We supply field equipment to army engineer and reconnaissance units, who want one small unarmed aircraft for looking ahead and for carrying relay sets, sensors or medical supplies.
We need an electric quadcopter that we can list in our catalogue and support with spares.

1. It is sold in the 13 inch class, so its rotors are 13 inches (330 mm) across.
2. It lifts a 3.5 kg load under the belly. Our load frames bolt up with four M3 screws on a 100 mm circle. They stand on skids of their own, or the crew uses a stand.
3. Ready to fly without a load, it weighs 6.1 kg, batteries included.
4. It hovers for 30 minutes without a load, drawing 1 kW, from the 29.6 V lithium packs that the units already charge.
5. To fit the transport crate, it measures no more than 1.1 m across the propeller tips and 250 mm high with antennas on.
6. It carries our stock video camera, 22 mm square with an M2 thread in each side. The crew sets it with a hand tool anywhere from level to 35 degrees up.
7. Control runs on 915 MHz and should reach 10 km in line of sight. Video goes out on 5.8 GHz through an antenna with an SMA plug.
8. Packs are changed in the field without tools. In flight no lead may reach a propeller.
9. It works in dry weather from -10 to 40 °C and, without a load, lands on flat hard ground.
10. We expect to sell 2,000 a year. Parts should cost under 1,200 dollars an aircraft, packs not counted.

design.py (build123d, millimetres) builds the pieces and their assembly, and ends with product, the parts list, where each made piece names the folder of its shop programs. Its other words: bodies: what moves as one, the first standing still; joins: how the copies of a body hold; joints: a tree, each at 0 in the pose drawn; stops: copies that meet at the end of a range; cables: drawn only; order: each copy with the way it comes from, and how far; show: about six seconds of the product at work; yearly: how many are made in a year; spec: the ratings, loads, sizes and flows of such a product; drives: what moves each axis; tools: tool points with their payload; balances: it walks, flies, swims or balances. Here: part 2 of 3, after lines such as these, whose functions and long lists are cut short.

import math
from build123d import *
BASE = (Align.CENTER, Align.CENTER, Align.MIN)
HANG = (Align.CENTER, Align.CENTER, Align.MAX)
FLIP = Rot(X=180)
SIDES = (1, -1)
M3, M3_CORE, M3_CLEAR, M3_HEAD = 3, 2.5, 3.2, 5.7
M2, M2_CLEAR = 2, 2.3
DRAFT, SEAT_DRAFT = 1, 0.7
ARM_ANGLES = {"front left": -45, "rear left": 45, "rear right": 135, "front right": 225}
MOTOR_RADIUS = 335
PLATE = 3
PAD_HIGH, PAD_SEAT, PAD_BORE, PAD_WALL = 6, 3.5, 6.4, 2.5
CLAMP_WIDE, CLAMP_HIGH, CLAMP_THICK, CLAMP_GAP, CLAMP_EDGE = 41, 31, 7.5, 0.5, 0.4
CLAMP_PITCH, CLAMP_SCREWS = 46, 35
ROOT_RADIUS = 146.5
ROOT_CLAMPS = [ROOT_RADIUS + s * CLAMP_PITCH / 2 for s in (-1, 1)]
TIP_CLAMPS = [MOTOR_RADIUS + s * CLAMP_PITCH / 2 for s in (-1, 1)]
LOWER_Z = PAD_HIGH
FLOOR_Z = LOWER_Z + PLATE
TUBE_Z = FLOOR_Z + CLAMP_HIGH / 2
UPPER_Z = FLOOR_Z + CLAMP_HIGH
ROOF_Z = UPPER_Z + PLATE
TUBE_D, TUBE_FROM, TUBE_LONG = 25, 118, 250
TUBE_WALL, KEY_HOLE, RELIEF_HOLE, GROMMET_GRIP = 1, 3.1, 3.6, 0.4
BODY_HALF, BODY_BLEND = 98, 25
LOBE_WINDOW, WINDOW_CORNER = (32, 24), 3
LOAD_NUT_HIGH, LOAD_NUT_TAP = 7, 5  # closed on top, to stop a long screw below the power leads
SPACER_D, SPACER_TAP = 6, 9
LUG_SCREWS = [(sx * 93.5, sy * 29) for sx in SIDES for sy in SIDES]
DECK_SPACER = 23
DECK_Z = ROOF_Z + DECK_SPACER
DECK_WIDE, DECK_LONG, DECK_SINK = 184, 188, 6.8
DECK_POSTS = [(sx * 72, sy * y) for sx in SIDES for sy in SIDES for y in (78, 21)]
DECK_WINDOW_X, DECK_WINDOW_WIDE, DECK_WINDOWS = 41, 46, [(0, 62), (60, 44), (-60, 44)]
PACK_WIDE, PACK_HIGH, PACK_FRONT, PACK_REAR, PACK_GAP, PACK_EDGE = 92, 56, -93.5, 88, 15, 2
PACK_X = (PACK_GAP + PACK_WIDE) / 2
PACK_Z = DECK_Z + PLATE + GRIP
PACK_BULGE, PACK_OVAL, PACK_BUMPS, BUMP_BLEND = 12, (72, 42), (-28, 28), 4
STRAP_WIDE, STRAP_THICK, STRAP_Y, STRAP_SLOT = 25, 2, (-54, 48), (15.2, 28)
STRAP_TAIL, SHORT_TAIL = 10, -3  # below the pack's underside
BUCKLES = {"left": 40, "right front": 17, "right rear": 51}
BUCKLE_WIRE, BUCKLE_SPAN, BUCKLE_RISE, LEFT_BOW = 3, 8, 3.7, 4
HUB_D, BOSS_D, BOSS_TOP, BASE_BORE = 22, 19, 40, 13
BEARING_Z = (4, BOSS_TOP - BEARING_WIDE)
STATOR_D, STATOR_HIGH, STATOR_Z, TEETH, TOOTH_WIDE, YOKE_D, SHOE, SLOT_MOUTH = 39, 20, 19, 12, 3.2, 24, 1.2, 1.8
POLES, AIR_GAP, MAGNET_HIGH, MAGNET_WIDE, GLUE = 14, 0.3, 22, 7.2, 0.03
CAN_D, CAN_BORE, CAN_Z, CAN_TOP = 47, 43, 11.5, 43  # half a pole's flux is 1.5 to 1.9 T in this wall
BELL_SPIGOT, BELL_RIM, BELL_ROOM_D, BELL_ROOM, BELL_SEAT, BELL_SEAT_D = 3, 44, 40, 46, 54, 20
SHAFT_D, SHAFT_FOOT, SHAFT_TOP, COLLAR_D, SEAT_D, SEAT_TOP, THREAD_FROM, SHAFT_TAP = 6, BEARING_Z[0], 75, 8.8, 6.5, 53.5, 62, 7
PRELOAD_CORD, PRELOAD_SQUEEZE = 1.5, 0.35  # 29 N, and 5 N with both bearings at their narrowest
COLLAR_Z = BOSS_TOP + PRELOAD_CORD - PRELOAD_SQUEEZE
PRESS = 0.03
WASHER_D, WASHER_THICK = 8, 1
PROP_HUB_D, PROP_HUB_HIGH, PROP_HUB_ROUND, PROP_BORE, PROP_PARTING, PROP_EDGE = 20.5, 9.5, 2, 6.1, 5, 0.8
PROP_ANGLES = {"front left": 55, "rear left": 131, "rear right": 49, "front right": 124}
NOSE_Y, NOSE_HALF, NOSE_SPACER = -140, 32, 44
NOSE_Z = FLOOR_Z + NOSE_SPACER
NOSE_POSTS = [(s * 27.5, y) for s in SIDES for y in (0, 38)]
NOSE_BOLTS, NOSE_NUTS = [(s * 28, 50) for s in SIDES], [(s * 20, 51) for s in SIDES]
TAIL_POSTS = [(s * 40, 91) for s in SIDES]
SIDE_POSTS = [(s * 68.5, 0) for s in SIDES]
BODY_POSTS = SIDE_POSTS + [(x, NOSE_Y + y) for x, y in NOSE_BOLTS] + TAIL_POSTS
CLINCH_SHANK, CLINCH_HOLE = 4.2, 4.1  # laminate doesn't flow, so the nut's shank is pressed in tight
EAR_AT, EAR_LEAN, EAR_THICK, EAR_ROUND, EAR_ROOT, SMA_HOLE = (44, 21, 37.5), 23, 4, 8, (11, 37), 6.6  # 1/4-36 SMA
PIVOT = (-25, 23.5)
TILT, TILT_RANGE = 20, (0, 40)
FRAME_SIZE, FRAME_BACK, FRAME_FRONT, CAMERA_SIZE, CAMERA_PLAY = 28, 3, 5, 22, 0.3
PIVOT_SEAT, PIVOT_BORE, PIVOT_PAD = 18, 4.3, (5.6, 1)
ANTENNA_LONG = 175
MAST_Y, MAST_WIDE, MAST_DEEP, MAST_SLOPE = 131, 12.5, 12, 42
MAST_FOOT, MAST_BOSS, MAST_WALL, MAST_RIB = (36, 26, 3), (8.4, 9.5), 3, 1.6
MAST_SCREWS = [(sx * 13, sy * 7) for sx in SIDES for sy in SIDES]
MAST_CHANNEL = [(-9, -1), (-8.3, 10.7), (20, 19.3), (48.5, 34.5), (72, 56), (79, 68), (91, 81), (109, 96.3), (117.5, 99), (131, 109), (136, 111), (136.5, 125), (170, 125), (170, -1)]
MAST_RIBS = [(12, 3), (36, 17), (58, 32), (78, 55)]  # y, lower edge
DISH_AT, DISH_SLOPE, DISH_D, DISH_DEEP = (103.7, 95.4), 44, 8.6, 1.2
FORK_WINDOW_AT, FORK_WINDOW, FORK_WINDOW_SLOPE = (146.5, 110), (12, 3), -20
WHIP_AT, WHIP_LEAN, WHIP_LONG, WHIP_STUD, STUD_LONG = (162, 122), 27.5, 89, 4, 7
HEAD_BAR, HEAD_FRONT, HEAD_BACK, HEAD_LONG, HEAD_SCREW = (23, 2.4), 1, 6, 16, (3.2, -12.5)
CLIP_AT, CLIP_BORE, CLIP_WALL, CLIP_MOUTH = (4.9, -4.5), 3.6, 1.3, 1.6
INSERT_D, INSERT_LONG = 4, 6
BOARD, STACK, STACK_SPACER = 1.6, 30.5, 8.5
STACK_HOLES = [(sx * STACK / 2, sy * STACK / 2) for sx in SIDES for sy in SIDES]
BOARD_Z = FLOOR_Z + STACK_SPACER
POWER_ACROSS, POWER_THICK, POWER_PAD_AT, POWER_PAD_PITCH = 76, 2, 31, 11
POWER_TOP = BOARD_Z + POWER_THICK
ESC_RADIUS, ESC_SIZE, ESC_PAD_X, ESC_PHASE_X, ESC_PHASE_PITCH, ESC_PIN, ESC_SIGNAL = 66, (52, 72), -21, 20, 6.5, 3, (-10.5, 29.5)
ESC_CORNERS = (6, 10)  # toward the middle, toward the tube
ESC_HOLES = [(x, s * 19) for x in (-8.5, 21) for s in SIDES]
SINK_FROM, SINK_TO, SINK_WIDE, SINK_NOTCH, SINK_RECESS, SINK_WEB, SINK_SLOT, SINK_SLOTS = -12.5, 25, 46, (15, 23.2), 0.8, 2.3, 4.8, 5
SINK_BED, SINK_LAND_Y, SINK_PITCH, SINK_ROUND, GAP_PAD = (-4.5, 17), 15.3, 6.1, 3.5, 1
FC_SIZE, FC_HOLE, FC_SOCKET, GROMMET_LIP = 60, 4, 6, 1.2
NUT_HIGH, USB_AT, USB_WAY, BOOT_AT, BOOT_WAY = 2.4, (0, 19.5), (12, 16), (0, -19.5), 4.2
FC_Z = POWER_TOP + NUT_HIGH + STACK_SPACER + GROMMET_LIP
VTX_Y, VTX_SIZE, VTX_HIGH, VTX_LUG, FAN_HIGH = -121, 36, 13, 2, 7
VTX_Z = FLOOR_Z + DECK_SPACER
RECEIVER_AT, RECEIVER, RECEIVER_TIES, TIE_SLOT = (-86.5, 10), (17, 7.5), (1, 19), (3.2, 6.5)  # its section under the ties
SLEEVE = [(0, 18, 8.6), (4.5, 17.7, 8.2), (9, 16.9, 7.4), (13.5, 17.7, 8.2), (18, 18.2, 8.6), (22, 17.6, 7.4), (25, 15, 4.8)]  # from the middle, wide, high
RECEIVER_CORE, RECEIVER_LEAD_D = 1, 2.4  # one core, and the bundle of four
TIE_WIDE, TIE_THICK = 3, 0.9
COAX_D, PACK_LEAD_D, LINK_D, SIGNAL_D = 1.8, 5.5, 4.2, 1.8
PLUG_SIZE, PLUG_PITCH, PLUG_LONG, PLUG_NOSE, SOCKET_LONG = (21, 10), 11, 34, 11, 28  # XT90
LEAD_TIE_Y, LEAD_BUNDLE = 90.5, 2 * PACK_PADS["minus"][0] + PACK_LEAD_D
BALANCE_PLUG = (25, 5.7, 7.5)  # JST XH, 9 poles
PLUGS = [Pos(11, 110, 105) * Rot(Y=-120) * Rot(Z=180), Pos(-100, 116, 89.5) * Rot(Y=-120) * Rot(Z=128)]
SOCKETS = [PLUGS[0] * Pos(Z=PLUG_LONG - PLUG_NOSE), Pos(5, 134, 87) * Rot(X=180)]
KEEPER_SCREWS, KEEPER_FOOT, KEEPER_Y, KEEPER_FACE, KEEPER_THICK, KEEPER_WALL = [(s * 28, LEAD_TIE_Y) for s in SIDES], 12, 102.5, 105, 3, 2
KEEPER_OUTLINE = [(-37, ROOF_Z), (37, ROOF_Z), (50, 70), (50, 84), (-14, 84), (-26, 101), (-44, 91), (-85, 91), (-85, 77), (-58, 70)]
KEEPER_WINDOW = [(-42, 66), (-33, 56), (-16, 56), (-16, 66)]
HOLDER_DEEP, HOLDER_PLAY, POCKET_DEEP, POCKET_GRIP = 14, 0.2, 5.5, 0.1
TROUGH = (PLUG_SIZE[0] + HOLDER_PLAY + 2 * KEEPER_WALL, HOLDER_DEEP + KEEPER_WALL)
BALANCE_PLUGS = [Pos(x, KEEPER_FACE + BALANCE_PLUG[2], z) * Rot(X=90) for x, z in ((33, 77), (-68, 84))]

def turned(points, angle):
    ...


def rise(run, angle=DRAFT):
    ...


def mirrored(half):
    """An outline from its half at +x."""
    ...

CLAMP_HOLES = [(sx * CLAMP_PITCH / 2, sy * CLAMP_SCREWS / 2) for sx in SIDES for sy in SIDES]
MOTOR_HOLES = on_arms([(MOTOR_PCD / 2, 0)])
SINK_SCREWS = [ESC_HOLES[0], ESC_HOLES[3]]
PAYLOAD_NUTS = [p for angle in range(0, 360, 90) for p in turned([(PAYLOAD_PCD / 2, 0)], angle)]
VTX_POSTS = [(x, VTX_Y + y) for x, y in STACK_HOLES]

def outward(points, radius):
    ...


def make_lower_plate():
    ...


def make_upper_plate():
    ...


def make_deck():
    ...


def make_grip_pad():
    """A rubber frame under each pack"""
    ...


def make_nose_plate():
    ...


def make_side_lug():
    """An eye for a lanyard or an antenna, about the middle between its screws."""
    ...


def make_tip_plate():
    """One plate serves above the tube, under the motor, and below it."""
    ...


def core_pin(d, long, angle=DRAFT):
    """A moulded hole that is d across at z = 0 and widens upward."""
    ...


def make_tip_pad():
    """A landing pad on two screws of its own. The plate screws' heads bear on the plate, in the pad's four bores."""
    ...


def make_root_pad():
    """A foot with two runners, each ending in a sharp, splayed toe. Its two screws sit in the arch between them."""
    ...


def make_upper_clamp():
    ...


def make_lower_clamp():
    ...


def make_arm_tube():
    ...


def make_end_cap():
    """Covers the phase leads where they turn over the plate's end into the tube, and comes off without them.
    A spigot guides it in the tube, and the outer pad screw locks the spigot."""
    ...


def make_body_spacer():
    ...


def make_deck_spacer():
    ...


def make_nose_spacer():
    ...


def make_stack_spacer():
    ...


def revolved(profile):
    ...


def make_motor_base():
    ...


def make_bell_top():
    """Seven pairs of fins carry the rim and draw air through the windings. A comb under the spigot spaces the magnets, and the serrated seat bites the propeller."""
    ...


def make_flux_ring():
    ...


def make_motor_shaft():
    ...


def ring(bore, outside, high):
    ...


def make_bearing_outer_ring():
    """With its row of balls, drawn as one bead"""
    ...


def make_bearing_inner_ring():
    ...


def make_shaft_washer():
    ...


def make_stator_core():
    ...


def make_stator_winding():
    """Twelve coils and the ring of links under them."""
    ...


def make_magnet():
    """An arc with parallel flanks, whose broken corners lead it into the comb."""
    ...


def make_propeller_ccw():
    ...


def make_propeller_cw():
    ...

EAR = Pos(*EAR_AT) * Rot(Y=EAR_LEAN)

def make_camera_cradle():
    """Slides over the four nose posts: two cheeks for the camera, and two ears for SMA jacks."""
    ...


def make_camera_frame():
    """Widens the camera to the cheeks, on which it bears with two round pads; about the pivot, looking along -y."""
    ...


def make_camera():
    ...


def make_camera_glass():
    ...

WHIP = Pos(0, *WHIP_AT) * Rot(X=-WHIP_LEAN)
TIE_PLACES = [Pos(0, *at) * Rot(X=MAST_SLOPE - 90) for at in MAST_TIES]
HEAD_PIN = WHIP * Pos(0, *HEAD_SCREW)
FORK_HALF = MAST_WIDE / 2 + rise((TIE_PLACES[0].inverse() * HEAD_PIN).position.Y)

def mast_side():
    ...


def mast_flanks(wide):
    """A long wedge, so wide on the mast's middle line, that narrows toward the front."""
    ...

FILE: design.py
def mast_channel():
    """Open to the back, ribbed, and the way of the coax; at the top it runs out as the fork"""
    with BuildPart() as channel:
        with BuildSketch(Plane.YZ):
            Polygon(*reversed(MAST_CHANNEL), align=None)
        extrude(amount=MAST_WIDE, both=True)
        add(mast_flanks(MAST_WIDE - 2 * MAST_WALL), mode=Mode.INTERSECT)
        with BuildSketch(Plane.YZ):
            with Locations(*MAST_RIBS):
                Polygon(*mirrored([(MAST_RIB / 2 + rise(z, SEAT_DRAFT), z) for z in (0, 2 * MAST_DEEP)]), align=None)
        extrude(amount=MAST_WIDE, both=True, mode=Mode.SUBTRACT)
    return channel.part


def fork_window():
    with BuildPart() as window:
        with BuildSketch(Plane.YZ.offset(MAST_WIDE)):
            with Locations(FORK_WINDOW_AT):
                SlotOverall(*FORK_WINDOW, rotation=FORK_WINDOW_SLOPE)
        extrude(amount=1 - MAST_WIDE, taper=DRAFT)
    return window.part


def make_mast():
    """Rounded ribs across its front keep the ties in place; the fork at its top takes the head."""
    ball = (DISH_D ** 2 / 4 + DISH_DEEP ** 2) / (2 * DISH_DEEP)
    with BuildPart() as mast:
        extrude(mast_side(), MAST_WIDE, both=True)
        add(mast_flanks(MAST_WIDE), mode=Mode.INTERSECT)
        with BuildSketch():
            RectangleRounded(*MAST_FOOT[:2], WINDOW_CORNER)
        extrude(amount=MAST_FOOT[2], taper=DRAFT)
        with Locations(*MAST_SCREWS):
            Cone(MAST_BOSS[0] / 2, MAST_BOSS[0] / 2 - rise(MAST_BOSS[1]), MAST_BOSS[1], align=BASE)
            Cylinder(INSERT_D / 2, INSERT_LONG + 1.5, align=BASE, mode=Mode.SUBTRACT)
        add(mast_channel(), mode=Mode.SUBTRACT)
        with Locations(Pos(0, *DISH_AT) * Rot(X=DISH_SLOPE) * Pos(Z=ball - DISH_DEEP)):
            Sphere(ball, mode=Mode.SUBTRACT)
        add([fork_window(), fork_window().mirror(Plane.YZ)], mode=Mode.SUBTRACT)
        with Locations(HEAD_PIN):
            Cylinder(M2_CLEAR / 2, 2 * MAST_WIDE, rotation=(0, 90, 0), mode=Mode.SUBTRACT)
    return mast.part


def whip_socket(long):
    """The seat of the whip's stud and the way for its coax, each so long."""
    with BuildPart() as socket:
        for d, floor in ((WHIP_STUD + 2 * GLUE, -STUD_LONG), (COAX_D + 0.4, -HEAD_LONG)):
            add(core_pin(d, long, SEAT_DRAFT).moved(Pos(Z=floor)))
    return socket.part


def make_mast_head():
    """The whip's socket, with a cross bar and two open clips for a T antenna. The fork's screw clamps its stem."""
    half, back = FORK_HALF - MAST_WALL + rise(HEAD_BACK - HEAD_SCREW[0]), Plane.XZ.offset(-HEAD_BACK)
    front = half - rise(HEAD_BACK)
    with BuildPart() as head:
        with BuildSketch(back):
            Rectangle(2 * half, HEAD_LONG, align=(Align.CENTER, Align.MAX))
        extrude(amount=HEAD_BACK + front, taper=DRAFT)
        fillet(head.faces().sort_by(Axis.Y)[0].edges().sort_by(SortBy.LENGTH)[-2:], front - 0.3)
        with BuildSketch(back):
            RectangleRounded(*HEAD_BAR, 1, align=(Align.CENTER, Align.MAX))
        extrude(amount=HEAD_BACK - HEAD_FRONT, taper=DRAFT)
        with BuildPart(mode=Mode.PRIVATE) as clip:
            deep, r = HEAD_BACK - HEAD_FRONT, CLIP_BORE / 2
            add(revolved([(r, 0), (r + CLIP_WALL, 0), (r + CLIP_WALL - rise(deep), deep), (r + rise(deep), deep)]))
            with BuildSketch(Rot(Z=-135) * Pos(r, 0, deep)):
                Rectangle(CLIP_BORE, CLIP_MOUTH)
            extrude(amount=-deep, taper=DRAFT, mode=Mode.SUBTRACT)
        right = clip.part.moved(back.location * Pos(*CLIP_AT))
        add([right, right.mirror(Plane.YZ)])
        add(whip_socket(HEAD_LONG), mode=Mode.SUBTRACT)
        with BuildSketch(back):  # the stem is cored from behind
            with Locations((0, -HEAD_BAR[1])):
                Rectangle(half, STUD_LONG, align=(Align.CENTER, Align.MAX))
        extrude(amount=HEAD_BAR[1], taper=DRAFT, mode=Mode.SUBTRACT)
        with Locations((0, *HEAD_SCREW)):
            Cylinder(M2_CLEAR / 2, MAST_WIDE, rotation=(0, 90, 0), mode=Mode.SUBTRACT)
    return head.part


def make_whip_antenna():
    return revolved([(0, -STUD_LONG), (WHIP_STUD / 2, -STUD_LONG), (WHIP_STUD / 2, 0), (2.5, 0), (2.5, 8), (1.7, 14), (0.8, 14), (0.8, WHIP_LONG - 14), (1.8, WHIP_LONG - 13), (1.8, WHIP_LONG - 1), (1, WHIP_LONG), (0, WHIP_LONG)])


SMA_D, SMA_HEX, SMA_THREAD, SMA_NUT, SMA_PLUG_Z = 6.35, 8, 8, 2, 3


def hexagon(across, low, high):
    with BuildPart() as part:
        with BuildSketch(Plane.XY.offset(low)):
            RegularPolygon(across / 2, 6, major_radius=False)
        extrude(amount=high - low)
    return part.part


def make_sma_jack():
    with BuildPart() as jack:
        add(hexagon(SMA_HEX, -EAR_THICK - 2, -EAR_THICK))
        add(revolved([(0, -EAR_THICK - 8), (1.8, -EAR_THICK - 8), (1.8, -EAR_THICK - 1), (SMA_D / 2, -EAR_THICK - 1), (SMA_D / 2, SMA_THREAD), (0, SMA_THREAD)]))
    return jack.part


def make_sma_nut():
    with BuildPart() as nut:
        Cylinder(5.2, 0.6, align=BASE)
        add(hexagon(SMA_HEX, 0, SMA_NUT))
        Hole(SMA_D / 2)
    return nut.part


def make_antenna_plug():
    with BuildPart() as plug:
        add(revolved([(0, SMA_PLUG_Z), (3.9, SMA_PLUG_Z), (3.9, 15), (0, 15)]))
        add(hexagon(SMA_HEX, SMA_THREAD, 15))
        Cylinder(SMA_D / 2, SMA_THREAD, align=BASE, mode=Mode.SUBTRACT)
    return plug.part


def make_video_antenna():
    with BuildPart() as antenna:
        add(revolved([(0, 15), (3.6, 15), (3.4, 30), (3, 31), (3, 49), (2.1, 50), (2.1, ANTENNA_LONG - 16), (10, ANTENNA_LONG - 16), (10, ANTENNA_LONG), (0, ANTENNA_LONG)]))
        rims = antenna.edges().filter_by(GeomType.CIRCLE).filter_by(lambda e: e.radius > 9).sort_by(Axis.Z)
        fillet(rims[-1], 4)
        fillet(antenna.edges().filter_by(GeomType.CIRCLE).filter_by(lambda e: e.radius > 9).sort_by(Axis.Z)[0], 2)
    return antenna.part


def make_pack():
    """Cells on a sheet of foam in a shrink sleeve, open in an oval at the front and drawn over the leads at the rear."""
    with BuildPart() as pack:
        with Locations((0, PACK_FRONT, 0)):
            Box(PACK_WIDE, PACK_REAR - PACK_FRONT, PACK_HIGH, align=(Align.CENTER, Align.MIN, Align.MIN))
        fillet(pack.edges(), PACK_EDGE)
        for y, inset, corner in ((PACK_REAR - 3, 0.5, 3), (PACK_REAR + PACK_BULGE / 2, 2, 8), (PACK_REAR + PACK_BULGE, 7, 12)):
            with BuildSketch(Plane.XZ.offset(-y)):
                with Locations((0, PACK_HIGH / 2 + inset * 0.7)):
                    RectangleRounded(PACK_WIDE - 2 * inset, PACK_HIGH - 2 * inset, corner)
        loft()
        with Locations(*[(x, PACK_REAR - 2, PACK_HIGH - 9) for x in PACK_BUMPS]):
            Sphere(14, rotation=(0, 90, 0))
        fillet(pack.edges(Select.NEW), BUMP_BLEND)
        with BuildSketch(Plane.XZ.offset(-PACK_FRONT)):
            with Locations((0, PACK_HIGH / 2)):
                RectangleRounded(*PACK_OVAL, 19)
        extrude(amount=-0.5, mode=Mode.SUBTRACT)
    return pack.part


def strap(buckle, bow=0, tail=STRAP_TAIL):
    """Round pack and deck, through the buckle and back over itself; x from the middle, z from the top of the pack."""
    t = STRAP_THICK / 2
    inner, outer, under, fold = PACK_GAP / 2 - t, PACK_GAP / 2 + PACK_WIDE + t, DECK_Z - PACK_Z - PACK_HIGH - t, 2 * BUCKLE_RISE - t
    eye = BUCKLE_SPAN / 2 - BUCKLE_RISE + t
    sewn = min(22, buckle - 8 - inner)
    path = [((buckle - 8 - sewn, fold - sewn / 8), 0), ((buckle - 8, fold), 10), ((buckle - eye, fold), 2.5), ((buckle - eye, t), 2.5), ((inner, t), 3), ((inner, under), 1.1), ((DECK_WIDE / 2 + 0.5, under), 2),
            ((outer, -PACK_HIGH - 0.6), 3), ((outer, t), 3), ((buckle + eye, t), 2.5), ((buckle + eye, fold), 2.5), (((buckle + outer) / 2, fold + 2.2), 90), ((outer + 3.5 + bow, fold - 2 - bow / 4), 9),
            ((outer + 8 + bow / 2, -PACK_HIGH / 2), 90), ((outer + 6, -PACK_HIGH - tail), 0)]
    with BuildPart() as part:
        with BuildSketch(Plane.XZ):
            with BuildLine():
                FilletPolyline(*[p for p, _ in path], radius=[r for _, r in path[1:-1]])
                offset(amount=t)
            make_face()
        extrude(amount=STRAP_WIDE / 2, both=True)
    return part.part


def make_buckle():
    with BuildPart() as buckle:
        with BuildSketch():
            RectangleRounded(BUCKLE_SPAN + BUCKLE_WIRE, STRAP_WIDE + 2 * BUCKLE_WIRE + 2, BUCKLE_WIRE + 1)
            RectangleRounded(BUCKLE_SPAN - BUCKLE_WIRE, STRAP_WIDE + 2, 1, mode=Mode.SUBTRACT)
        extrude(amount=BUCKLE_WIRE / 2, both=True)
        fillet(buckle.edges().filter_by(Plane.XY), BUCKLE_WIRE / 2 - 0.1)
    return buckle.part


def make_pack_plug():
    """XT90 with its sheath; the leads leave at z = 0."""
    with BuildPart() as plug:
        for z, more in ((0, -2), (8, 0)):
            with BuildSketch(Plane.XY.offset(z)):
                SlotOverall(PLUG_SIZE[0] + more, PLUG_SIZE[1] + more)
        loft()
        with BuildSketch(Plane.XY.offset(8)):  # the sheath's bead
            SlotOverall(PLUG_SIZE[0] + 1, PLUG_SIZE[1] + 1)
        extrude(amount=2)
        with BuildSketch(Plane.XY.offset(10)) as body:
            Rectangle(*PLUG_SIZE)
            chamfer(body.vertices().group_by(Axis.X)[-1], 3)
        extrude(amount=PLUG_LONG - PLUG_NOSE - 10)
        add(plug_nose(PLUG_LONG - PLUG_NOSE, PRESS))
    return plug.part


def make_balance_plug():
    """The charger reads each cell here; the leads leave at z = 0."""
    with BuildPart() as plug:
        Box(*BALANCE_PLUG, align=BASE)
        with Locations((0, BALANCE_PLUG[1] / 2, 0)):
            Box(BALANCE_PLUG[0] - 6, 3, BALANCE_PLUG[2] - 1, align=BASE, mode=Mode.SUBTRACT)
    return plug.part


def plug_nose(low, grip):
    with BuildPart() as nose:
        with BuildSketch(Plane.XY.offset(low)) as key:
            Rectangle(PLUG_SIZE[0] - 2 + grip, PLUG_SIZE[1] - 2 + grip)
            chamfer(key.vertices().group_by(Axis.X)[-1], 2.4)
        extrude(amount=PLUG_NOSE)
    return nose.part


def make_harness_socket():
    """The XT90 that takes a pack's plug"""
    with BuildPart() as socket:
        with BuildSketch() as body:
            Rectangle(*PLUG_SIZE)
            chamfer(body.vertices().group_by(Axis.X)[-1], 3)
        extrude(amount=SOCKET_LONG)
        add(plug_nose(0, 0), mode=Mode.SUBTRACT)
    return socket.part


def socket_bed(place):
    """The plane that a harness socket lies on, in the middle of its trough; y runs along the socket."""
    middle = Plane(place * Pos(Z=SOCKET_LONG - (HOLDER_DEEP - KEEPER_WALL) / 2))
    return Plane(middle.origin - Vector(0, PLUG_SIZE[1] / 2), x_dir=middle.z_dir.cross(Vector(0, 1, 0)), z_dir=(0, 1, 0))


def keeper_pedestal(wall=0):
    """Carries the upright socket out to where its leads can bend; with a wall, the room inside it."""
    bed = socket_bed(SOCKETS[1])
    high = bed.origin.Y - KEEPER_Y
    more = 2 * (rise(high) - wall)
    with BuildPart() as pedestal:
        with BuildSketch(bed.offset(-high)):
            Rectangle(TROUGH[0] + more, TROUGH[1] + more)
        extrude(amount=high - wall, taper=DRAFT)
    return pedestal.part


def make_lead_keeper():
    """Holds both harness sockets and parks both balance plugs, so that no lead can swing into a propeller. In the product's frame"""
    front, face = Plane.XZ.offset(-KEEPER_Y), Plane.XZ.offset(-KEEPER_FACE)
    reach = KEEPER_Y - LEAD_TIE_Y + KEEPER_FOOT / 2
    with BuildPart() as keeper:
        with BuildSketch(front) as wall:
            Polygon(*KEEPER_OUTLINE, align=None)
            Polygon(*KEEPER_WINDOW, align=None, mode=Mode.SUBTRACT)
            fillet([v for v in wall.vertices() if v.Y > ROOF_Z + 1], 2)
        extrude(amount=KEEPER_Y - KEEPER_FACE)
        for x, y in KEEPER_SCREWS:  # feet, each between two gussets
            with BuildSketch(front):
                with Locations((x, ROOF_Z)):
                    Rectangle(KEEPER_FOOT + 2 * KEEPER_WALL, 2 * (KEEPER_THICK + rise(KEEPER_Y - y, SEAT_DRAFT)))
            extrude(amount=reach, taper=SEAT_DRAFT)
            for s in SIDES:
                for out, high in ((0, KEEPER_FOOT - 1), (reach - 1, KEEPER_THICK - 1)):
                    with BuildSketch(front.offset(out)):
                        with Locations((x + s * (KEEPER_FOOT - 1) / 2, ROOF_Z)):
                            Rectangle(KEEPER_WALL - 2 * rise(out, SEAT_DRAFT), 2 * high)
                loft()
        split(bisect_by=Plane.XY.offset(ROOF_Z))
        with Locations(*[(x, y, ROOF_Z) for x, y in KEEPER_SCREWS]):
            Cylinder(M3_CLEAR / 2 + 0.1, KEEPER_FOOT, mode=Mode.SUBTRACT)
        add(keeper_pedestal())
        add(keeper_pedestal(KEEPER_WALL), mode=Mode.SUBTRACT)
        for place in SOCKETS:  # a trough, whose notched end wall takes the push of the plug
            bed, high = socket_bed(place), PLUG_SIZE[1]
            with BuildSketch(bed):
                Rectangle(*TROUGH)
            extrude(amount=high, taper=DRAFT)
            with BuildSketch(bed.offset(high)):
                with Locations((0, -KEEPER_WALL)):
                    Rectangle(PLUG_SIZE[0] + HOLDER_PLAY + 2 * rise(high), TROUGH[1] + 2 * rise(high))
                Rectangle(PLUG_PITCH + PACK_LEAD_D + 1, 2 * TROUGH[1])
            extrude(amount=-high, taper=DRAFT, mode=Mode.SUBTRACT)
        pockets = [(place.position.X, place.position.Z) for place in BALANCE_PLUGS]
        with BuildSketch(face):
            with Locations(*pockets):
                RectangleRounded(BALANCE_PLUG[0] + 2 * KEEPER_WALL, BALANCE_PLUG[1] + 2 * KEEPER_WALL, KEEPER_WALL)
        extrude(amount=-POCKET_DEEP, taper=DRAFT)
        with BuildSketch(face.offset(-POCKET_DEEP)):
            with Locations(*pockets):
                Rectangle(BALANCE_PLUG[0] + 2 * HOLDER_PLAY, BALANCE_PLUG[1] - POCKET_GRIP + 2 * rise(POCKET_DEEP, SEAT_DRAFT))
        extrude(amount=POCKET_DEEP, taper=SEAT_DRAFT, mode=Mode.SUBTRACT)
    return keeper.part


def make_speed_controller():
    with BuildPart() as board:
        with BuildSketch() as outline:
            Rectangle(*ESC_SIZE)
            for end, corner in zip((0, -1), ESC_CORNERS):
                chamfer(outline.vertices().group_by(Axis.X)[end], corner)
        extrude(amount=BOARD)
        with Locations(*ESC_HOLES):
            Hole(M3_CLEAR / 2)
        with Locations(*[(ESC_PHASE_X, k * ESC_PHASE_PITCH) for k in (-1, 0, 1)]):
            Hole(ESC_PIN / 2 + 0.1)
    return board.part


def sink_outline():
    """Notched under the phase socket's pins."""
    with BuildSketch() as outline:
        with Locations(((SINK_FROM + SINK_TO) / 2, 0)):
            Rectangle(SINK_TO - SINK_FROM, SINK_WIDE)
        with Locations((SINK_NOTCH[0] + SINK_TO / 2, 0)):
            RectangleRounded(SINK_TO, SINK_NOTCH[1], SINK_ROUND, mode=Mode.SUBTRACT)
    return outline.sketch


def make_heat_sink():
    """A length of finned extrusion. Carries a speed controller on four lands, where that has no copper; air passes through the slots between it and the lower plate."""
    with BuildPart() as sink:
        extrude(sink_outline(), STACK_SPACER)
        with GridLocations(0, SINK_PITCH, 1, SINK_SLOTS):
            Box(2 * ESC_SIZE[0], SINK_SLOT, STACK_SPACER - SINK_WEB, align=BASE, mode=Mode.SUBTRACT)
        with Locations((sum(SINK_BED) / 2, 0, STACK_SPACER)):
            Box(SINK_BED[1] - SINK_BED[0], 2 * SINK_WIDE, SINK_RECESS, align=HANG, mode=Mode.SUBTRACT)
            Box(2 * ESC_SIZE[0], 2 * SINK_LAND_Y, SINK_RECESS, align=HANG, mode=Mode.SUBTRACT)
        with Locations(*ESC_HOLES):
            Hole(M3 / 2)
    return sink.part


def make_gap_pad():
    with BuildPart() as gap_pad:
        with Locations(((SINK_BED[0] + SINK_NOTCH[0]) / 2, 0)):
            Box(SINK_NOTCH[0] - SINK_BED[0] - 2, SINK_WIDE - 2, GAP_PAD, align=BASE)
    return gap_pad.part


PHASE_PLUG = (21, 8.2, 10, 6)  # MR60: wide, high, body, nose


def phase_key(start, long, inset):
    with BuildPart() as part:
        with BuildSketch(Plane.YZ.offset(start)) as key:
            with Locations((0, PHASE_PLUG[1] / 2)):
                Rectangle(PHASE_PLUG[0] - 2 * inset, PHASE_PLUG[1] - 2 * inset)
            chamfer(key.vertices().group_by(Axis.Y)[-1], 2.5 - inset / 2)
        extrude(amount=long)
    return part.part


def make_phase_socket():
    with BuildPart() as socket:
        add(phase_key(-4, 14, 0))
        add(phase_key(PHASE_PLUG[2] - PHASE_PLUG[3], PHASE_PLUG[3], 1), mode=Mode.SUBTRACT)
        with GridLocations(0, ESC_PHASE_PITCH, 1, 3):
            Cylinder(ESC_PIN / 2, BOARD + 1, align=HANG)
    return socket.part

def make_phase_plug():
    with BuildPart() as plug:
        add(phase_key(PHASE_PLUG[2] - PHASE_PLUG[3], PHASE_PLUG[3], 1 - PRESS / 2))
        add(phase_key(PHASE_PLUG[2], 7, 0))
    return plug.part


def make_power_board():
    with BuildPart() as board:
        with BuildSketch():
            RegularPolygon(POWER_ACROSS / 2, 8, major_radius=False, rotation=22.5)
        extrude(amount=POWER_THICK)
        with Locations(*STACK_HOLES):
            Hole(M3_CLEAR / 2)
    return board.part


def make_flight_controller():
    with BuildPart() as board:
        with BuildSketch():
            RectangleRounded(FC_SIZE, FC_SIZE, 3)
        extrude(amount=BOARD)
        with Locations(*STACK_HOLES):
            Hole(FC_HOLE / 2)
    return board.part


def make_board_grommet():
    a, b, c = M3 / 2 + 0.05, FC_HOLE / 2, SPACER_D / 2
    return revolved([(a, -GROMMET_LIP), (c, -GROMMET_LIP), (c, 0), (b, 0), (b, BOARD), (c, BOARD), (c, BOARD + GROMMET_LIP), (a, BOARD + GROMMET_LIP)])


def make_tube_grommet():
    r = (TUBE_D + GROMMET_GRIP) / 2 - TUBE_WALL
    return revolved([(r - 1.4, -1.2), (TUBE_D / 2, -1.2), (TUBE_D / 2, 0), (r, 0), (r, 2.4), (r - 0.6, 3), (r - 1.4, 3)])


def make_video_transmitter():
    with BuildPart() as vtx:
        with BuildSketch():
            RectangleRounded(VTX_SIZE, VTX_SIZE, 2.5)
        extrude(amount=VTX_HIGH)
        with Locations(*[(x * 1.1, y * 1.1, VTX_LUG) for x, y in STACK_HOLES]):
            Box(10, 10, VTX_HIGH, align=BASE, mode=Mode.SUBTRACT)
        with Locations((0, 0, VTX_HIGH)):
            with GridLocations(3, 0, 7, 1):
                Box(1.8, VTX_SIZE, 5, align=HANG, mode=Mode.SUBTRACT)
        with Locations(*STACK_HOLES):
            Hole(M3_CLEAR / 2)
    return vtx.part


def make_transmitter_fan():
    with BuildPart() as fan:
        add(ring(30, 33, FAN_HIGH))
        Cylinder(9, FAN_HIGH - 0.5, align=BASE)
        with PolarLocations(12, 7):
            with Locations((0, 0, FAN_HIGH / 2)):
                Box(7, 7, 0.7, rotation=(35, 0, 0))
    return fan.part


def make_receiver():
    """A board in shrink sleeve, which is drawn in at both ends and under the ties."""
    rows = [(-y, wide, high) for y, wide, high in SLEEVE[:0:-1]] + SLEEVE
    end, mouth, thin = SLEEVE[-1]
    with BuildPart() as receiver:
        for y, wide, high in rows:
            with BuildSketch(Plane.XZ.offset(-y)):
                with Locations((0, RECEIVER[1] / 2 - 0.2)):
                    SlotOverall(wide, high)
        loft()
        split(bisect_by=Plane.XY)
        with BuildSketch(Plane.XZ.offset(end)):  # the sleeve's open end
            with Locations((0, RECEIVER[1] / 2 - 0.2)):
                SlotOverall(mouth - 1, thin - 1)
        extrude(amount=-1, mode=Mode.SUBTRACT)
        with BuildSketch(Plane.XZ.offset(end - 1)):  # USB-C socket
            with Locations((0, RECEIVER[1] / 2 - 0.2)):
                SlotOverall(9, 3.2)
                SlotOverall(8.3, 2.5, mode=Mode.SUBTRACT)
        extrude(amount=5)
    return receiver.part


def make_receiver_tie():
    """Through the plate's slot, over the receiver and its lead, and round the plate's edge, where its head lies; x and y are the product's x and z."""
    inner, top, r = RECEIVER_AT[0] + RECEIVER[0] / 2, FLOOR_Z + RECEIVER[1] - 0.2, RECEIVER[1] / 2
    corners = [(-BODY_HALF, LOWER_Z), (inner, LOWER_Z), (inner, top), (inner - RECEIVER[0] + r / 2, top), (-BODY_HALF, FLOOR_Z + RECEIVER_LEAD_D)]
    with BuildSketch() as held:
        Polygon(*corners, align=None)
        fillet(held.vertices().filter_by(lambda v: v.Y > FLOOR_Z), r)
    with BuildPart() as tie:
        with BuildSketch():
            offset(held.sketch, TIE_THICK)
            add(held.sketch, mode=Mode.SUBTRACT)
        extrude(amount=TIE_WIDE / 2, both=True)
        with BuildSketch(Pos(-BODY_HALF - TIE_THICK / 2, FLOOR_Z)):
            RectangleRounded(2.6, 4.4, 0.8, align=(Align.MAX, Align.CENTER))
        extrude(amount=TIE_WIDE / 2 + 0.7, both=True)
    return tie.part


def cable_tie(wide, deep):
    """A closed loop round a section of that size, with its head at one corner."""
    with BuildPart() as tie:
        with BuildSketch():
            RectangleRounded(wide + 2 * TIE_THICK, deep + 2 * TIE_THICK, TIE_THICK + 0.1)
            with Locations((-wide / 2 - 1.8, deep / 2 - 1.5)):
                RectangleRounded(3.5, 4, 0.8)
            Rectangle(wide, deep, mode=Mode.SUBTRACT)
        extrude(amount=TIE_WIDE / 2, both=True)
    return tie.part


def button_screw(long):
    with BuildPart() as screw:
        with BuildSketch(Plane.XZ):
            with BuildLine():
                Polyline((1.3, 1.65), (0, 1.65), (0, -long), (M3 / 2 - 0.35, -long), (M3 / 2, 0.35 - long), (M3 / 2, 0), (M3_HEAD / 2, 0), (M3_HEAD / 2, 0.3))
                RadiusArc((M3_HEAD / 2, 0.3), (1.3, 1.65), -3)
            make_face()
        revolve()
        add(hexagon(2, 0.6, 2), mode=Mode.SUBTRACT)
    return screw.part


def cap_screw(d, long, head, key):
    with BuildPart() as screw:
        add(revolved([(0, -long), (d / 2 - 0.25, -long), (d / 2, 0.25 - long), (d / 2, 0), (head / 2, 0), (head / 2, d - 0.2), (head / 2 - 0.2, d), (0, d)]))
        add(hexagon(key, d / 2, d), mode=Mode.SUBTRACT)
    return screw.part


def sunk_screw(long):
    with BuildPart() as screw:
        add(revolved([(0, -long), (M3 / 2 - 0.3, -long), (M3 / 2, 0.3 - long), (M3 / 2, -1.86), (3.36, 0), (0, 0)]))
        add(hexagon(2, -1.2, 0), mode=Mode.SUBTRACT)
    return screw.part


def make_board_nut():
    with BuildPart() as nut:
        add(hexagon(5.5, 0, NUT_HIGH))
        Hole(M3 / 2)
    return nut.part


def make_head_nut():
    with BuildPart() as nut:
        add(hexagon(4, 0, 1.6))
        Hole(M2 / 2)
    return nut.part


def make_stack_nut():
    with BuildPart() as nut:
        add(hexagon(5.5, 0, NUT_HIGH))
        Cone(2.6, 2.3, 4, align=BASE)
        Hole(M3 / 2)
    return nut.part


def make_propeller_nut():
    with BuildPart() as nut:
        add(revolved([(0, 0), (7.1, 0), (7.1, 1.1), (4.9, 2.2), (4.9, 8), (4.2, 9.1), (0, 9.1)]))
        add(hexagon(10, 1, 6))
        Hole(SHAFT_D / 2)
    return nut.part


def make_press_nut():
    return revolved([(M3 / 2, -0.9), (CLINCH_SHANK / 2, -0.9), (CLINCH_SHANK / 2, 0), (3.15, 0), (3.15, 1.5), (M3 / 2, 1.5)])


def make_load_nut():
    """A press nut with a closed barrel"""
    return revolved([(M3 / 2, -0.9), (CLINCH_SHANK / 2, -0.9), (CLINCH_SHANK / 2, 0), (3.15, 0), (3.15, 1.5), (2.4, 1.5), (2.4, LOAD_NUT_HIGH), (0, LOAD_NUT_HIGH),
                     (0, LOAD_NUT_HIGH - 1), (M3_CORE / 2, LOAD_NUT_HIGH - 1), (M3_CORE / 2, LOAD_NUT_TAP), (M3 / 2, LOAD_NUT_TAP)])


def make_insert():
    return revolved([(M3 / 2, -INSERT_LONG), (INSERT_D / 2, -INSERT_LONG), (INSERT_D / 2, 0), (M3 / 2, 0)])


def make_preload_ring():
    """Lies under the shaft's collar and pushes the way the propeller pulls; the lift passes through the washer to the lower bearing, steel on steel."""
    with BuildPart() as o_ring:
        Torus((SHAFT_D + PRELOAD_CORD) / 2, PRELOAD_CORD / 2)
    return o_ring.part


# Places
ARMS = [Rot(Z=angle) for angle in ARM_ANGLES.values()]
MOTORS = [arm * Pos(MOTOR_RADIUS, 0, ROOF_Z) for arm in ARMS]
ROTORS = [Pos(motor.position) * Rot(Z=angle) for motor, angle in zip(MOTORS, PROP_ANGLES.values())]
ESCS = [arm * Pos(ESC_RADIUS, 0, BOARD_Z) for arm in ARMS]
CLAMPS = [arm * Pos(r, 0, TUBE_Z) for arm in ARMS for r in ROOT_CLAMPS + TIP_CLAMPS]
NOSE = Pos(0, NOSE_Y, FLOOR_Z)
CAMERA = NOSE * Pos(0, *PIVOT) * Rot(X=-TILT)
MAST = Pos(0, MAST_Y, FLOOR_Z)
STRAPS = [Pos(0, y, PACK_Z + PACK_HIGH) * Rot(Z=turn) for turn in (0, 180) for y in STRAP_Y]
STRAP_BUCKLES = [BUCKLES["left"], *BUCKLES.values()]
CLAMP_SCREW_SPOTS = [p for angle in ARM_ANGLES.values() for p in turned(outward(CLAMP_HOLES, ROOT_RADIUS) + outward(CLAMP_HOLES, MOTOR_RADIUS), angle)]
NOSE_SPOTS = [(x, NOSE_Y + y) for x, y in NOSE_POSTS]

if __name__ == "__main__":
    m3x6, m3x8, m3x10, m3x12, m3x20, m3x25, m3x35 = [button_screw(long) for long in (6, 8, 10, 12, 20, 25, 35)]
    tip_plate, tip_pad, root_pad, upper_clamp, lower_clamp = make_tip_plate(), make_tip_pad(), make_root_pad(), make_upper_clamp(), make_lower_clamp()
    tube, end_cap, tube_grommet, side_lug, grip_pad = make_arm_tube(), make_end_cap(), make_tube_grommet(), make_side_lug(), make_grip_pad()
    body_spacer, deck_spacer, nose_spacer, stack_spacer = make_body_spacer(), make_deck_spacer(), make_nose_spacer(), make_stack_spacer()
    base, core, winding, bell, can, magnet, shaft = make_motor_base(), make_stator_core(), make_stator_winding(), make_bell_top(), make_flux_ring(), make_magnet(), make_motor_shaft()
    outer_ring, inner_ring = make_bearing_outer_ring(), make_bearing_inner_ring()
    washer, preload_ring, prop_nut, prop_cw, prop_ccw = make_shaft_washer(), make_preload_ring(), make_propeller_nut(), make_propeller_cw(), make_propeller_ccw()
    motor_screw, camera_screw, deck_screw = cap_screw(M3, 8, 5.5, 2.5), cap_screw(M2, 10, 3.8, 1.5), sunk_screw(10)
    esc, sink, gap_pad, phase_socket, phase_plug = make_speed_controller(), make_heat_sink(), make_gap_pad(), make_phase_socket(), make_phase_plug()
    balance_plug = make_balance_plug()
    grommet, board_nut, stack_nut, press_nut, load_nut, insert = make_board_grommet(), make_board_nut(), make_stack_nut(), make_press_nut(), make_load_nut(), make_insert()
    pack, buckle, pack_plug, socket, left_strap = make_pack(), make_buckle(), make_pack_plug(), make_harness_socket(), strap(BUCKLES["left"], LEFT_BOW)
    mast_tie, receiver_tie, lead_tie = cable_tie(MAST_WIDE + 2 * rise(MAST_DEEP), MAST_DEEP), make_receiver_tie(), cable_tie(LEAD_BUNDLE, PACK_LEAD_D + PLATE)
    assembly = Compound(children=[
        Pos(Z=LOWER_Z) * make_lower_plate(),  # Lower plate-1
        Pos(Z=UPPER_Z) * make_upper_plate(),  # Upper plate-1
        Pos(Z=DECK_Z) * make_deck(),  # Deck-1
        Pos(0, NOSE_Y, NOSE_Z) * make_nose_plate(),  # Nose plate-1
        *[Rot(Z=turn) * Pos(LUG_SCREWS[0][0], 0, ROOF_Z) * side_lug for turn in (0, 180)],  # Side lug
        *[arm * Pos(ROOT_RADIUS, 0) * root_pad for arm in ARMS],  # Root pad
        *[arm * Pos(MOTOR_RADIUS, 0) * tip_pad for arm in ARMS],  # Tip pad
        *[arm * Pos(MOTOR_RADIUS, 0, z) * tip_plate for arm in ARMS for z in (LOWER_Z, UPPER_Z)],  # Tip plate
        *[place * Rot(0, 90, 0) * Rot(Z=-90) * lower_clamp for place in CLAMPS],  # Lower clamp
        *[place * Rot(0, 90, 0) * Rot(Z=90) * upper_clamp for place in CLAMPS],  # Upper clamp
        *[arm * Pos(TUBE_FROM, 0, TUBE_Z) * tube for arm in ARMS],  # Arm tube
        *[arm * Pos(TUBE_FROM, 0, TUBE_Z) * Rot(Y=90) * tube_grommet for arm in ARMS],  # Tube grommet
        *[arm * Pos(MOTOR_RADIUS, 0, TUBE_Z) * end_cap for arm in ARMS],  # End cap
        *[Pos(x, y, ROOF_Z) * m3x25 for x, y in CLAMP_SCREW_SPOTS],  # Clamp screw
        *[Pos(x, y, LOWER_Z) * FLIP * m3x10 for x, y in CLAMP_SCREW_SPOTS],  # Plate screw
        *[arm * Pos(r, 0, PAD_SEAT) * FLIP * m3x12 for arm in ARMS for r in TIP_CLAMPS],  # Pad screw
        *[arm * Pos(r, 0, PAD_SEAT) * FLIP * m3x8 for arm in ARMS for r in ROOT_CLAMPS],  # Root pad screw
        *[arm * Pos(r, 0, ROOF_Z) * m3x8 for arm in ARMS for r in ROOT_CLAMPS],  # Key screw
        *[Pos(x, y, FLOOR_Z) * body_spacer for x, y in BODY_POSTS],  # Body spacer
        *[Pos(x, y, FLOOR_Z) * nose_spacer for x, y in NOSE_SPOTS],  # Nose spacer
        *[Pos(x, y, ROOF_Z) * deck_spacer for x, y in DECK_POSTS],  # Deck spacer
        *[Pos(x, y, FLOOR_Z) * deck_spacer for x, y in VTX_POSTS],  # Deck spacer
        *[Pos(x, y, LOWER_Z) * FLIP * m3x8 for x, y in BODY_POSTS + NOSE_SPOTS + VTX_POSTS],  # Floor screw
        *[Pos(x, y, UPPER_Z) * FLIP * m3x8 for x, y in DECK_POSTS],  # Post screw
        *[Pos(x, y, ROOF_Z) * m3x8 for x, y in TAIL_POSTS],  # Tail screw
        *[Pos(x, y, ROOF_Z) * m3x8 for x, y in SIDE_POSTS],  # Side screw
        *[Pos(x, y, ROOF_Z + PLATE) * m3x8 for x, y in LUG_SCREWS],  # Lug screw
        *[Pos(x, y, DECK_Z + PLATE - 0.04) * deck_screw for x, y in DECK_POSTS],  # Deck screw
        *[motor * base for motor in MOTORS],  # Motor base
        *[motor * Pos(Z=STATOR_Z) * core for motor in MOTORS],  # Stator core
        *[motor * Pos(Z=STATOR_Z) * winding for motor in MOTORS],  # Stator winding
        *[motor * Pos(Z=z) * outer_ring for motor in MOTORS for z in BEARING_Z],  # Bearing outer ring
        *[motor * Pos(Z=z) * inner_ring for motor in MOTORS for z in BEARING_Z],  # Bearing inner ring
        *[motor * Pos(x, y, -PLATE) * FLIP * motor_screw for motor in MOTORS for x, y in MOTOR_HOLES],  # Motor screw
        *[rotor * shaft for rotor in ROTORS],  # Motor shaft
        *[rotor * bell for rotor in ROTORS],  # Bell top
        *[rotor * can for rotor in ROTORS],  # Flux ring
        *[rotor * Pos(Z=CAN_TOP - BELL_SPIGOT - MAGNET_HIGH) * Rot(Z=k * 360 / POLES) * magnet for rotor in ROTORS for k in range(POLES)],  # Magnet
        *[rotor * Pos(Z=(BOSS_TOP + COLLAR_Z) / 2) * preload_ring for rotor in ROTORS],  # Preload ring
        *[rotor * Pos(Z=SHAFT_FOOT - WASHER_THICK) * washer for rotor in ROTORS],  # Shaft washer
        *[rotor * Pos(Z=SHAFT_FOOT - WASHER_THICK) * FLIP * m3x6 for rotor in ROTORS],  # Shaft screw
        *[rotor * Pos(Z=BELL_SEAT) * prop_cw for rotor in ROTORS[0::2]],  # Propeller CW
        *[rotor * Pos(Z=BELL_SEAT) * prop_ccw for rotor in ROTORS[1::2]],  # Propeller CCW
        *[rotor * Pos(Z=BELL_SEAT + PROP_HUB_HIGH) * prop_nut for rotor in ROTORS],  # Propeller nut
        *[place * Pos(Z=-STACK_SPACER) * sink for place in ESCS],  # Heat sink
        *[place * Pos(Z=-SINK_RECESS) * gap_pad for place in ESCS],  # Gap pad
        *[place * esc for place in ESCS],  # Speed controller
        *[place * Pos(ESC_PHASE_X, 0, BOARD) * phase_socket for place in ESCS],  # Phase socket
        *[place * Pos(ESC_PHASE_X, 0, BOARD) * phase_plug for place in ESCS],  # Phase plug
        *[place * Pos(x, y, BOARD) * m3x6 for place in ESCS for x, y in ESC_HOLES],  # Board screw
        *[place * Pos(x, y, -STACK_SPACER - PLATE) * FLIP * m3x6 for place in ESCS for x, y in SINK_SCREWS],  # Sink screw
        *[Pos(x, y, LOWER_Z) * FLIP * m3x35 for x, y in STACK_HOLES],  # Stack screw
        *[Pos(x, y, z) * stack_spacer for z in (FLOOR_Z, POWER_TOP + NUT_HIGH) for x, y in STACK_HOLES],  # Stack spacer
        *[Pos(x, y, POWER_TOP) * board_nut for x, y in STACK_HOLES],  # Board nut
        Pos(Z=BOARD_Z) * make_power_board(),  # Power board-1
        Pos(Z=FC_Z) * make_flight_controller(),  # Flight controller-1
        *[Pos(x, y, FC_Z) * grommet for x, y in STACK_HOLES],  # Board grommet
        *[Pos(x, y, FC_Z + BOARD + GROMMET_LIP) * stack_nut for x, y in STACK_HOLES],  # Stack nut
        Pos(*RECEIVER_AT, FLOOR_Z) * make_receiver(),  # Receiver-1
        *[Pos(Y=y) * Rot(X=90) * receiver_tie for y in RECEIVER_TIES],  # Receiver tie
        Pos(0, VTX_Y, VTX_Z) * make_video_transmitter(),  # Video transmitter-1
        Pos(0, VTX_Y, VTX_Z + VTX_HIGH) * make_transmitter_fan(),  # Transmitter fan-1
        *[Pos(x, y, VTX_Z + VTX_LUG) * m3x8 for x, y in VTX_POSTS],  # Transmitter screw
        NOSE * make_camera_cradle(),  # Camera cradle-1
        *[Pos(x, y, NOSE_Z + PLATE) * m3x8 for x, y in NOSE_SPOTS],  # Nose screw
        *[Pos(x, NOSE_Y + y, NOSE_Z + PLATE) * m3x20 for x, y in NOSE_BOLTS + NOSE_NUTS],  # Nose bolt
        *[Pos(x, NOSE_Y + y, UPPER_Z) * FLIP * press_nut for x, y in NOSE_NUTS],  # Press nut
        *[Pos(x, y, UPPER_Z) * FLIP * press_nut for x, y in KEEPER_SCREWS + LUG_SCREWS],  # Press nut
        *[Pos(x, y, FLOOR_Z) * load_nut for x, y in PAYLOAD_NUTS],  # Load nut
        CAMERA * make_camera_frame(),  # Camera frame-1
        CAMERA * make_camera(),  # Camera-1
        CAMERA * make_camera_glass(),  # Camera glass-1
        *[CAMERA * Rot(Y=s * 90) * Pos(Z=PIVOT_SEAT) * camera_screw for s in SIDES],  # Camera screw
        NOSE * EAR * make_sma_jack(),  # SMA jack-1
        NOSE * EAR * make_sma_nut(),  # SMA nut-1
        NOSE * EAR * make_antenna_plug(),  # Antenna plug-1
        NOSE * EAR * make_video_antenna(),  # Video antenna-1
        MAST * make_mast(),  # Mast-1
        *[MAST * Pos(x, y) * FLIP * insert for x, y in MAST_SCREWS],  # Insert
        *[MAST * Pos(x, y, -PLATE) * FLIP * m3x8 for x, y in MAST_SCREWS],  # Mast screw
        MAST * WHIP * make_mast_head(),  # Mast head-1
        MAST * HEAD_PIN * Rot(Y=-90) * Pos(Z=FORK_HALF) * cap_screw(M2, 16, 3.8, 1.5),  # Head screw-1
        MAST * HEAD_PIN * Rot(Y=90) * Pos(Z=FORK_HALF) * make_head_nut(),  # Head nut-1
        MAST * WHIP * make_whip_antenna(),  # Whip antenna-1
        *[MAST * place * mast_tie for place in TIE_PLACES],  # Mast tie
        *[Rot(Z=turn) * Pos(DECK_WINDOW_X, 0, DECK_Z + PLATE) * grip_pad for turn in (0, 180)],  # Grip pad
        *[Pos(s * PACK_X, 0, PACK_Z) * pack for s in SIDES],  # Pack
        *[place * left_strap for place in STRAPS[:2]],  # Left strap
        STRAPS[2] * strap(BUCKLES["right front"], tail=SHORT_TAIL),  # Right front strap-1
        STRAPS[3] * strap(BUCKLES["right rear"]),  # Right rear strap-1
        *[place * Pos(x, 0, BUCKLE_RISE) * buckle for place, x in zip(STRAPS, STRAP_BUCKLES)],  # Buckle
        make_lead_keeper(),  # Lead keeper-1
        *[Pos(x, y, ROOF_Z + KEEPER_THICK) * m3x8 for x, y in KEEPER_SCREWS],  # Keeper screw
        PLUGS[0] * pack_plug,  # Yellow plug-1
        PLUGS[1] * pack_plug,  # Black plug-1
        *[place * socket for place in SOCKETS],  # Harness socket
        *[place * balance_plug for place in BALANCE_PLUGS],  # Balance plug
        Pos(0, LEAD_TIE_Y, ROOF_Z - (PACK_LEAD_D + PLATE) / 2) * Rot(X=90) * lead_tie,  # Lead tie-1
    ])


def copies(name, count, first=1):
    return [f"{name}-{k}" for k in range(first, first + count)]


def share(name, each, arm):
    """The copies of a piece that belong to one arm."""
    return copies(name, each, arm * each + 1)


def put(names, way=None, travel=40):
    step = {"put": [names] if isinstance(names, str) else list(names)}
    return step if way is None else {**step, "from": list(way), "travel": travel}


def wound(*names):
    return {"put": list(names), "in_place": "wound"}


def point(place, x=0, y=0, z=0):
    return [round(v, 2) for v in (place * Pos(x, y, z)).position]


def heading(place, x=0, y=0, z=0):
    return [round(v, 4) for v in ((place * Pos(x, y, z)).position - place.position).normalized()]


def way(place, *stations, body="frame"):
    """Stations of a cable in the coordinates of a place: a point and a direction each."""
    return [[body, point(place, *at), heading(place, *along)] for at, along in stations]


def abreast(stations, left, up):
    """The stations of a core that runs so far to the left of these, and above them."""
    return [((x - left * v / math.hypot(u, v), y + left * u / math.hypot(u, v), z + up), (u, v, w)) for (x, y, z), (u, v, w) in stations]


def cable(d, colour, *parts):
    return {"d": d, "finish": f"{colour} plastic", "through": [station for part in parts for station in part]}


def thread(d, pitch, start, end, male=False):
    return {"male": male, "d": d, "pitch": pitch, "from": list(start), "to": list(end)}


def made(name, material, finish, *threads):
    piece = {"folder": name.lower().replace(" ", "_"), "material": material, "finish": finish}
    return {name: {**piece, "threads": list(threads)} if threads else piece}


def bought(name, finish, material, grams, **more):
    return {"bought": name, "finish": finish, "material": material, "grams": grams, **more}


UP, DOWN, HERE = (0, 0, 1), (0, 0, -1), Location()
CARBON, ANODISED = ("phenolic laminate", "#2b2b2d plastic"), ("aluminium 6061-T6", "#1c1c1e anodised")
POLYURETHANE, NYLON = ("TPU", "#242424 plastic"), ("PA6-GF30", "#242424 plastic")
STATOR = "wound stator 39 x 20, 12 slots, 400 rpm/V, 60 A"
CAMERA_UNIT = "video camera 22 x 22 with M12 lens, 5 V 0.8 W"
VTX_UNIT = "video transmitter 5.8 GHz with heat sink and fan, 12 V 9 W"
ANTENNA_UNIT = "video antenna 5.8 GHz, SMA, 175 long"
SMA_UNIT = "SMA bulkhead jack with pigtail"
STRAP_UNIT = "hook-and-loop battery strap 25 x 500 with steel buckle"
SCREWS = {"Clamp screw": "ISO7380 M3x25", "Plate screw": "ISO7380 M3x10", "Pad screw": "ISO7380 M3x12", "Root pad screw": "ISO7380 M3x8", "Keeper screw": "ISO7380 M3x8",
          "Key screw": "ISO7380 M3x8", "Floor screw": "ISO7380 M3x8", "Post screw": "ISO7380 M3x8", "Side screw": "ISO7380 M3x8",
          "Tail screw": "ISO7380 M3x8", "Lug screw": "ISO7380 M3x8", "Deck screw": "ISO10642 M3x10", "Motor screw": "ISO4762 M3x8", "Shaft screw": "ISO7380 M3x6",
          "Board screw": "ISO7380 M3x6", "Sink screw": "ISO7380 M3x6", "Stack screw": "ISO7380 M3x35", "Transmitter screw": "ISO7380 M3x8", "Nose screw": "ISO7380 M3x8",
          "Nose bolt": "ISO7380 M3x20", "Camera screw": "ISO4762 M2x10", "Mast screw": "ISO7380 M3x8", "Head screw": "ISO4762 M2x16", "Head nut": "ISO4032 M2",
          "Board nut": "ISO4032 M3", "Stack nut": "ISO10511 M3", "Press nut": "CLINCH M3"}

pieces = {
    **{k: v for name in ("Lower plate", "Upper plate", "Deck", "Nose plate", "Side lug", "Tip plate", "Arm tube") for k, v in made(name, *CARBON).items()},
    **{k: v for name in ("Root pad", "Tip pad", "End cap") for k, v in made(name, *POLYURETHANE).items()},
    **{k: v for name in ("Camera frame", "Mast", "Mast head", "Lead keeper") for k, v in made(name, *NYLON).items()},
    **made("Lower clamp", *ANODISED, *[thread(M3, 0.5, (x, low, 0), (x, CLAMP_HIGH / 2, 0)) for x, low in ((-CLAMP_SCREWS / 2, CLAMP_GAP / 2), (0, TUBE_D / 2), (CLAMP_SCREWS / 2, CLAMP_GAP / 2))]),
    **made("Upper clamp", *ANODISED), **made("Camera cradle", "PA6", NYLON[1]),
    **made("Motor base", *ANODISED), **made("Bell top", *ANODISED), **made("Heat sink", "aluminium 6063-T6", ANODISED[1]),
    **made("Flux ring", "mild steel S235", "#161616 paint"),
    **made("Motor shaft", "stainless steel 420", "stainless steel"),
    **made("Propeller CW", "PA6-GF30", "#48484a plastic"), **made("Propeller CCW", "PA6-GF30", "#48484a plastic"),
    **made("Grip pad", "rubber EPDM", "black rubber"),
    **made("Speed controller", "FR4", "black plastic"), **made("Power board", "FR4", "black plastic"), **made("Flight controller", "FR4", "black plastic"),
    **{name: {"bought": size, "finish": "stainless steel"} for name, size in SCREWS.items()},
    **{name: bought(f"round aluminium spacer {SPACER_D} x {long}, tapped M3 at both ends", ANODISED[1], "aluminium", grams,
                    threads=[thread(M3, 0.5, (0, 0, 0), (0, 0, SPACER_TAP)), thread(M3, 0.5, (0, 0, long), (0, 0, long - SPACER_TAP))])
       for name, long, grams in (("Body spacer", CLAMP_HIGH, 1.8), ("Deck spacer", DECK_SPACER, 1.3), ("Nose spacer", NOSE_SPACER, 2.7))},
    "Stack spacer": bought(f"nylon spacer {M3_CLEAR} x {SPACER_D} x {STACK_SPACER}", "black plastic", "PA6", 0.2),
    "Shaft washer": bought(f"stainless washer {M3_CLEAR} x {WASHER_D} x {WASHER_THICK}", "stainless steel", "stainless steel", 0.3),
    "Insert": {"bought": "INSERT M3x6"},
    "Load nut": bought(f"closed press nut M3, {LOAD_NUT_HIGH} high", "stainless steel", "stainless steel", 0.9, threads=[thread(M3, 0.5, (0, 0, -0.9), (0, 0, LOAD_NUT_TAP))]),
    "Preload ring": {"bought": "ORING 6x1.5"},
    "Bearing outer ring": {"bought": "BEARING 696"},  # shielded; the shields are left out
    "Bearing inner ring": {"bought": "BEARING 696"},
    "Stator core": bought(STATOR, "dark grey paint", "steel", 78),
    "Stator winding": bought(STATOR, "#2a1c16 paint", "copper", 40),
    "Magnet": bought("arc magnet N45SH 22 x 7.2 x 1.7", "nickel", "steel", 2),
    "Propeller nut": bought("flanged lock nut DIN 6926 M6", "stainless steel", "steel", 3.5, threads=[thread(SHAFT_D, 1, (0, 0, 0), (0, 0, 9.1))]),
    "Tube grommet": bought("split edge grommet for a 23 bore", "black rubber", "rubber", 0.5),
    "Board grommet": bought("damping grommet M3 for a 4 hole", "blue rubber", "silicone", 0.1),
    "Gap pad": bought("thermal gap pad 1 mm, self-adhesive", "grey rubber", "rubber", 2.5),
    "Phase socket": bought("MR60 board socket, 3 poles, 60 A peak", "black plastic", "PA6", 4),
    "Phase plug": bought("MR60 cable plug, 3 poles, 60 A peak", "black plastic", "PA6", 3),
    "Receiver": bought("control receiver 915 MHz in shrink sleeve, 5 V 0.5 W", "#55585a plastic", "PVC", 6),
    "Video transmitter": bought(VTX_UNIT, "#1c1c1e paint", "aluminium", 26),
    "Transmitter fan": bought(VTX_UNIT, "#38383a plastic", "PBT-GF30", 5),
    "Camera": bought(CAMERA_UNIT, "#202022 plastic", "ABS", 11, threads=[thread(M2, 0.4, (s * CAMERA_SIZE / 2, 0, 0), (s * (CAMERA_SIZE / 2 - 4), 0, 0)) for s in SIDES]),
    "Camera glass": bought(CAMERA_UNIT, "#0c1016 plastic", "glass", 1),
    "SMA jack": bought(SMA_UNIT, "gold", "brass", 3, threads=[thread(SMA_D, 0.706, (0, 0, -EAR_THICK + 1), (0, 0, SMA_THREAD), True)]),
    "SMA nut": bought("SMA nut 1/4-36 with washer", "gold", "brass", 0.6, threads=[thread(SMA_D, 0.706, (0, 0, 0), (0, 0, SMA_NUT))]),
    "Antenna plug": bought(ANTENNA_UNIT, "gold", "brass", 3, threads=[thread(SMA_D, 0.706, (0, 0, SMA_PLUG_Z), (0, 0, SMA_THREAD))]),
    "Video antenna": bought(ANTENNA_UNIT, "#141414 plastic", "ABS", 9),
    "Whip antenna": bought("whip antenna 915 MHz with coax", "#202020 plastic", "ABS", 3),
    **{name: bought("cable tie 3 x 100", "black plastic", "PA6", 0.2, flexible=True) for name in ("Receiver tie", "Mast tie", "Lead tie")},
    "Pack": bought("lithium polymer pack 8S 29.6 V 10 Ah 15C with 100 A protection fuse and thermistor, on 9 mm foam in its sleeve", "#1e1e20 plastic", "PVC", 1600),
    **{name: bought(STRAP_UNIT, "#161616 fabric", "fabric", 12) for name in ("Left strap", "Right front strap", "Right rear strap")},
    "Buckle": bought(STRAP_UNIT, "chrome", "steel", 4),
    "Yellow plug": bought("XT90 anti-spark plug", "#f0c020 plastic", "PA6", 8),
    "Black plug": bought("XT90 anti-spark plug, black", "#2c2c2c plastic", "PA6", 8),
    "Balance plug": bought("JST XH plug, 9 poles", "white plastic", "PA6", 1),
    "Harness socket": bought("XT90 cable socket", "#f0c020 plastic", "PA6", 7),
}

# The plate screws take 0.9 N m and the propeller nuts 4 N m.
# The bearings' outer rings are bonded against their shoulders with retaining compound, in line on a mandrel, so that they stay fast when the aluminium is warm
bodies, joins, joints, drives, arm_groups, leads = {"frame": ["Lower plate-1"]}, [], [], [], [], []
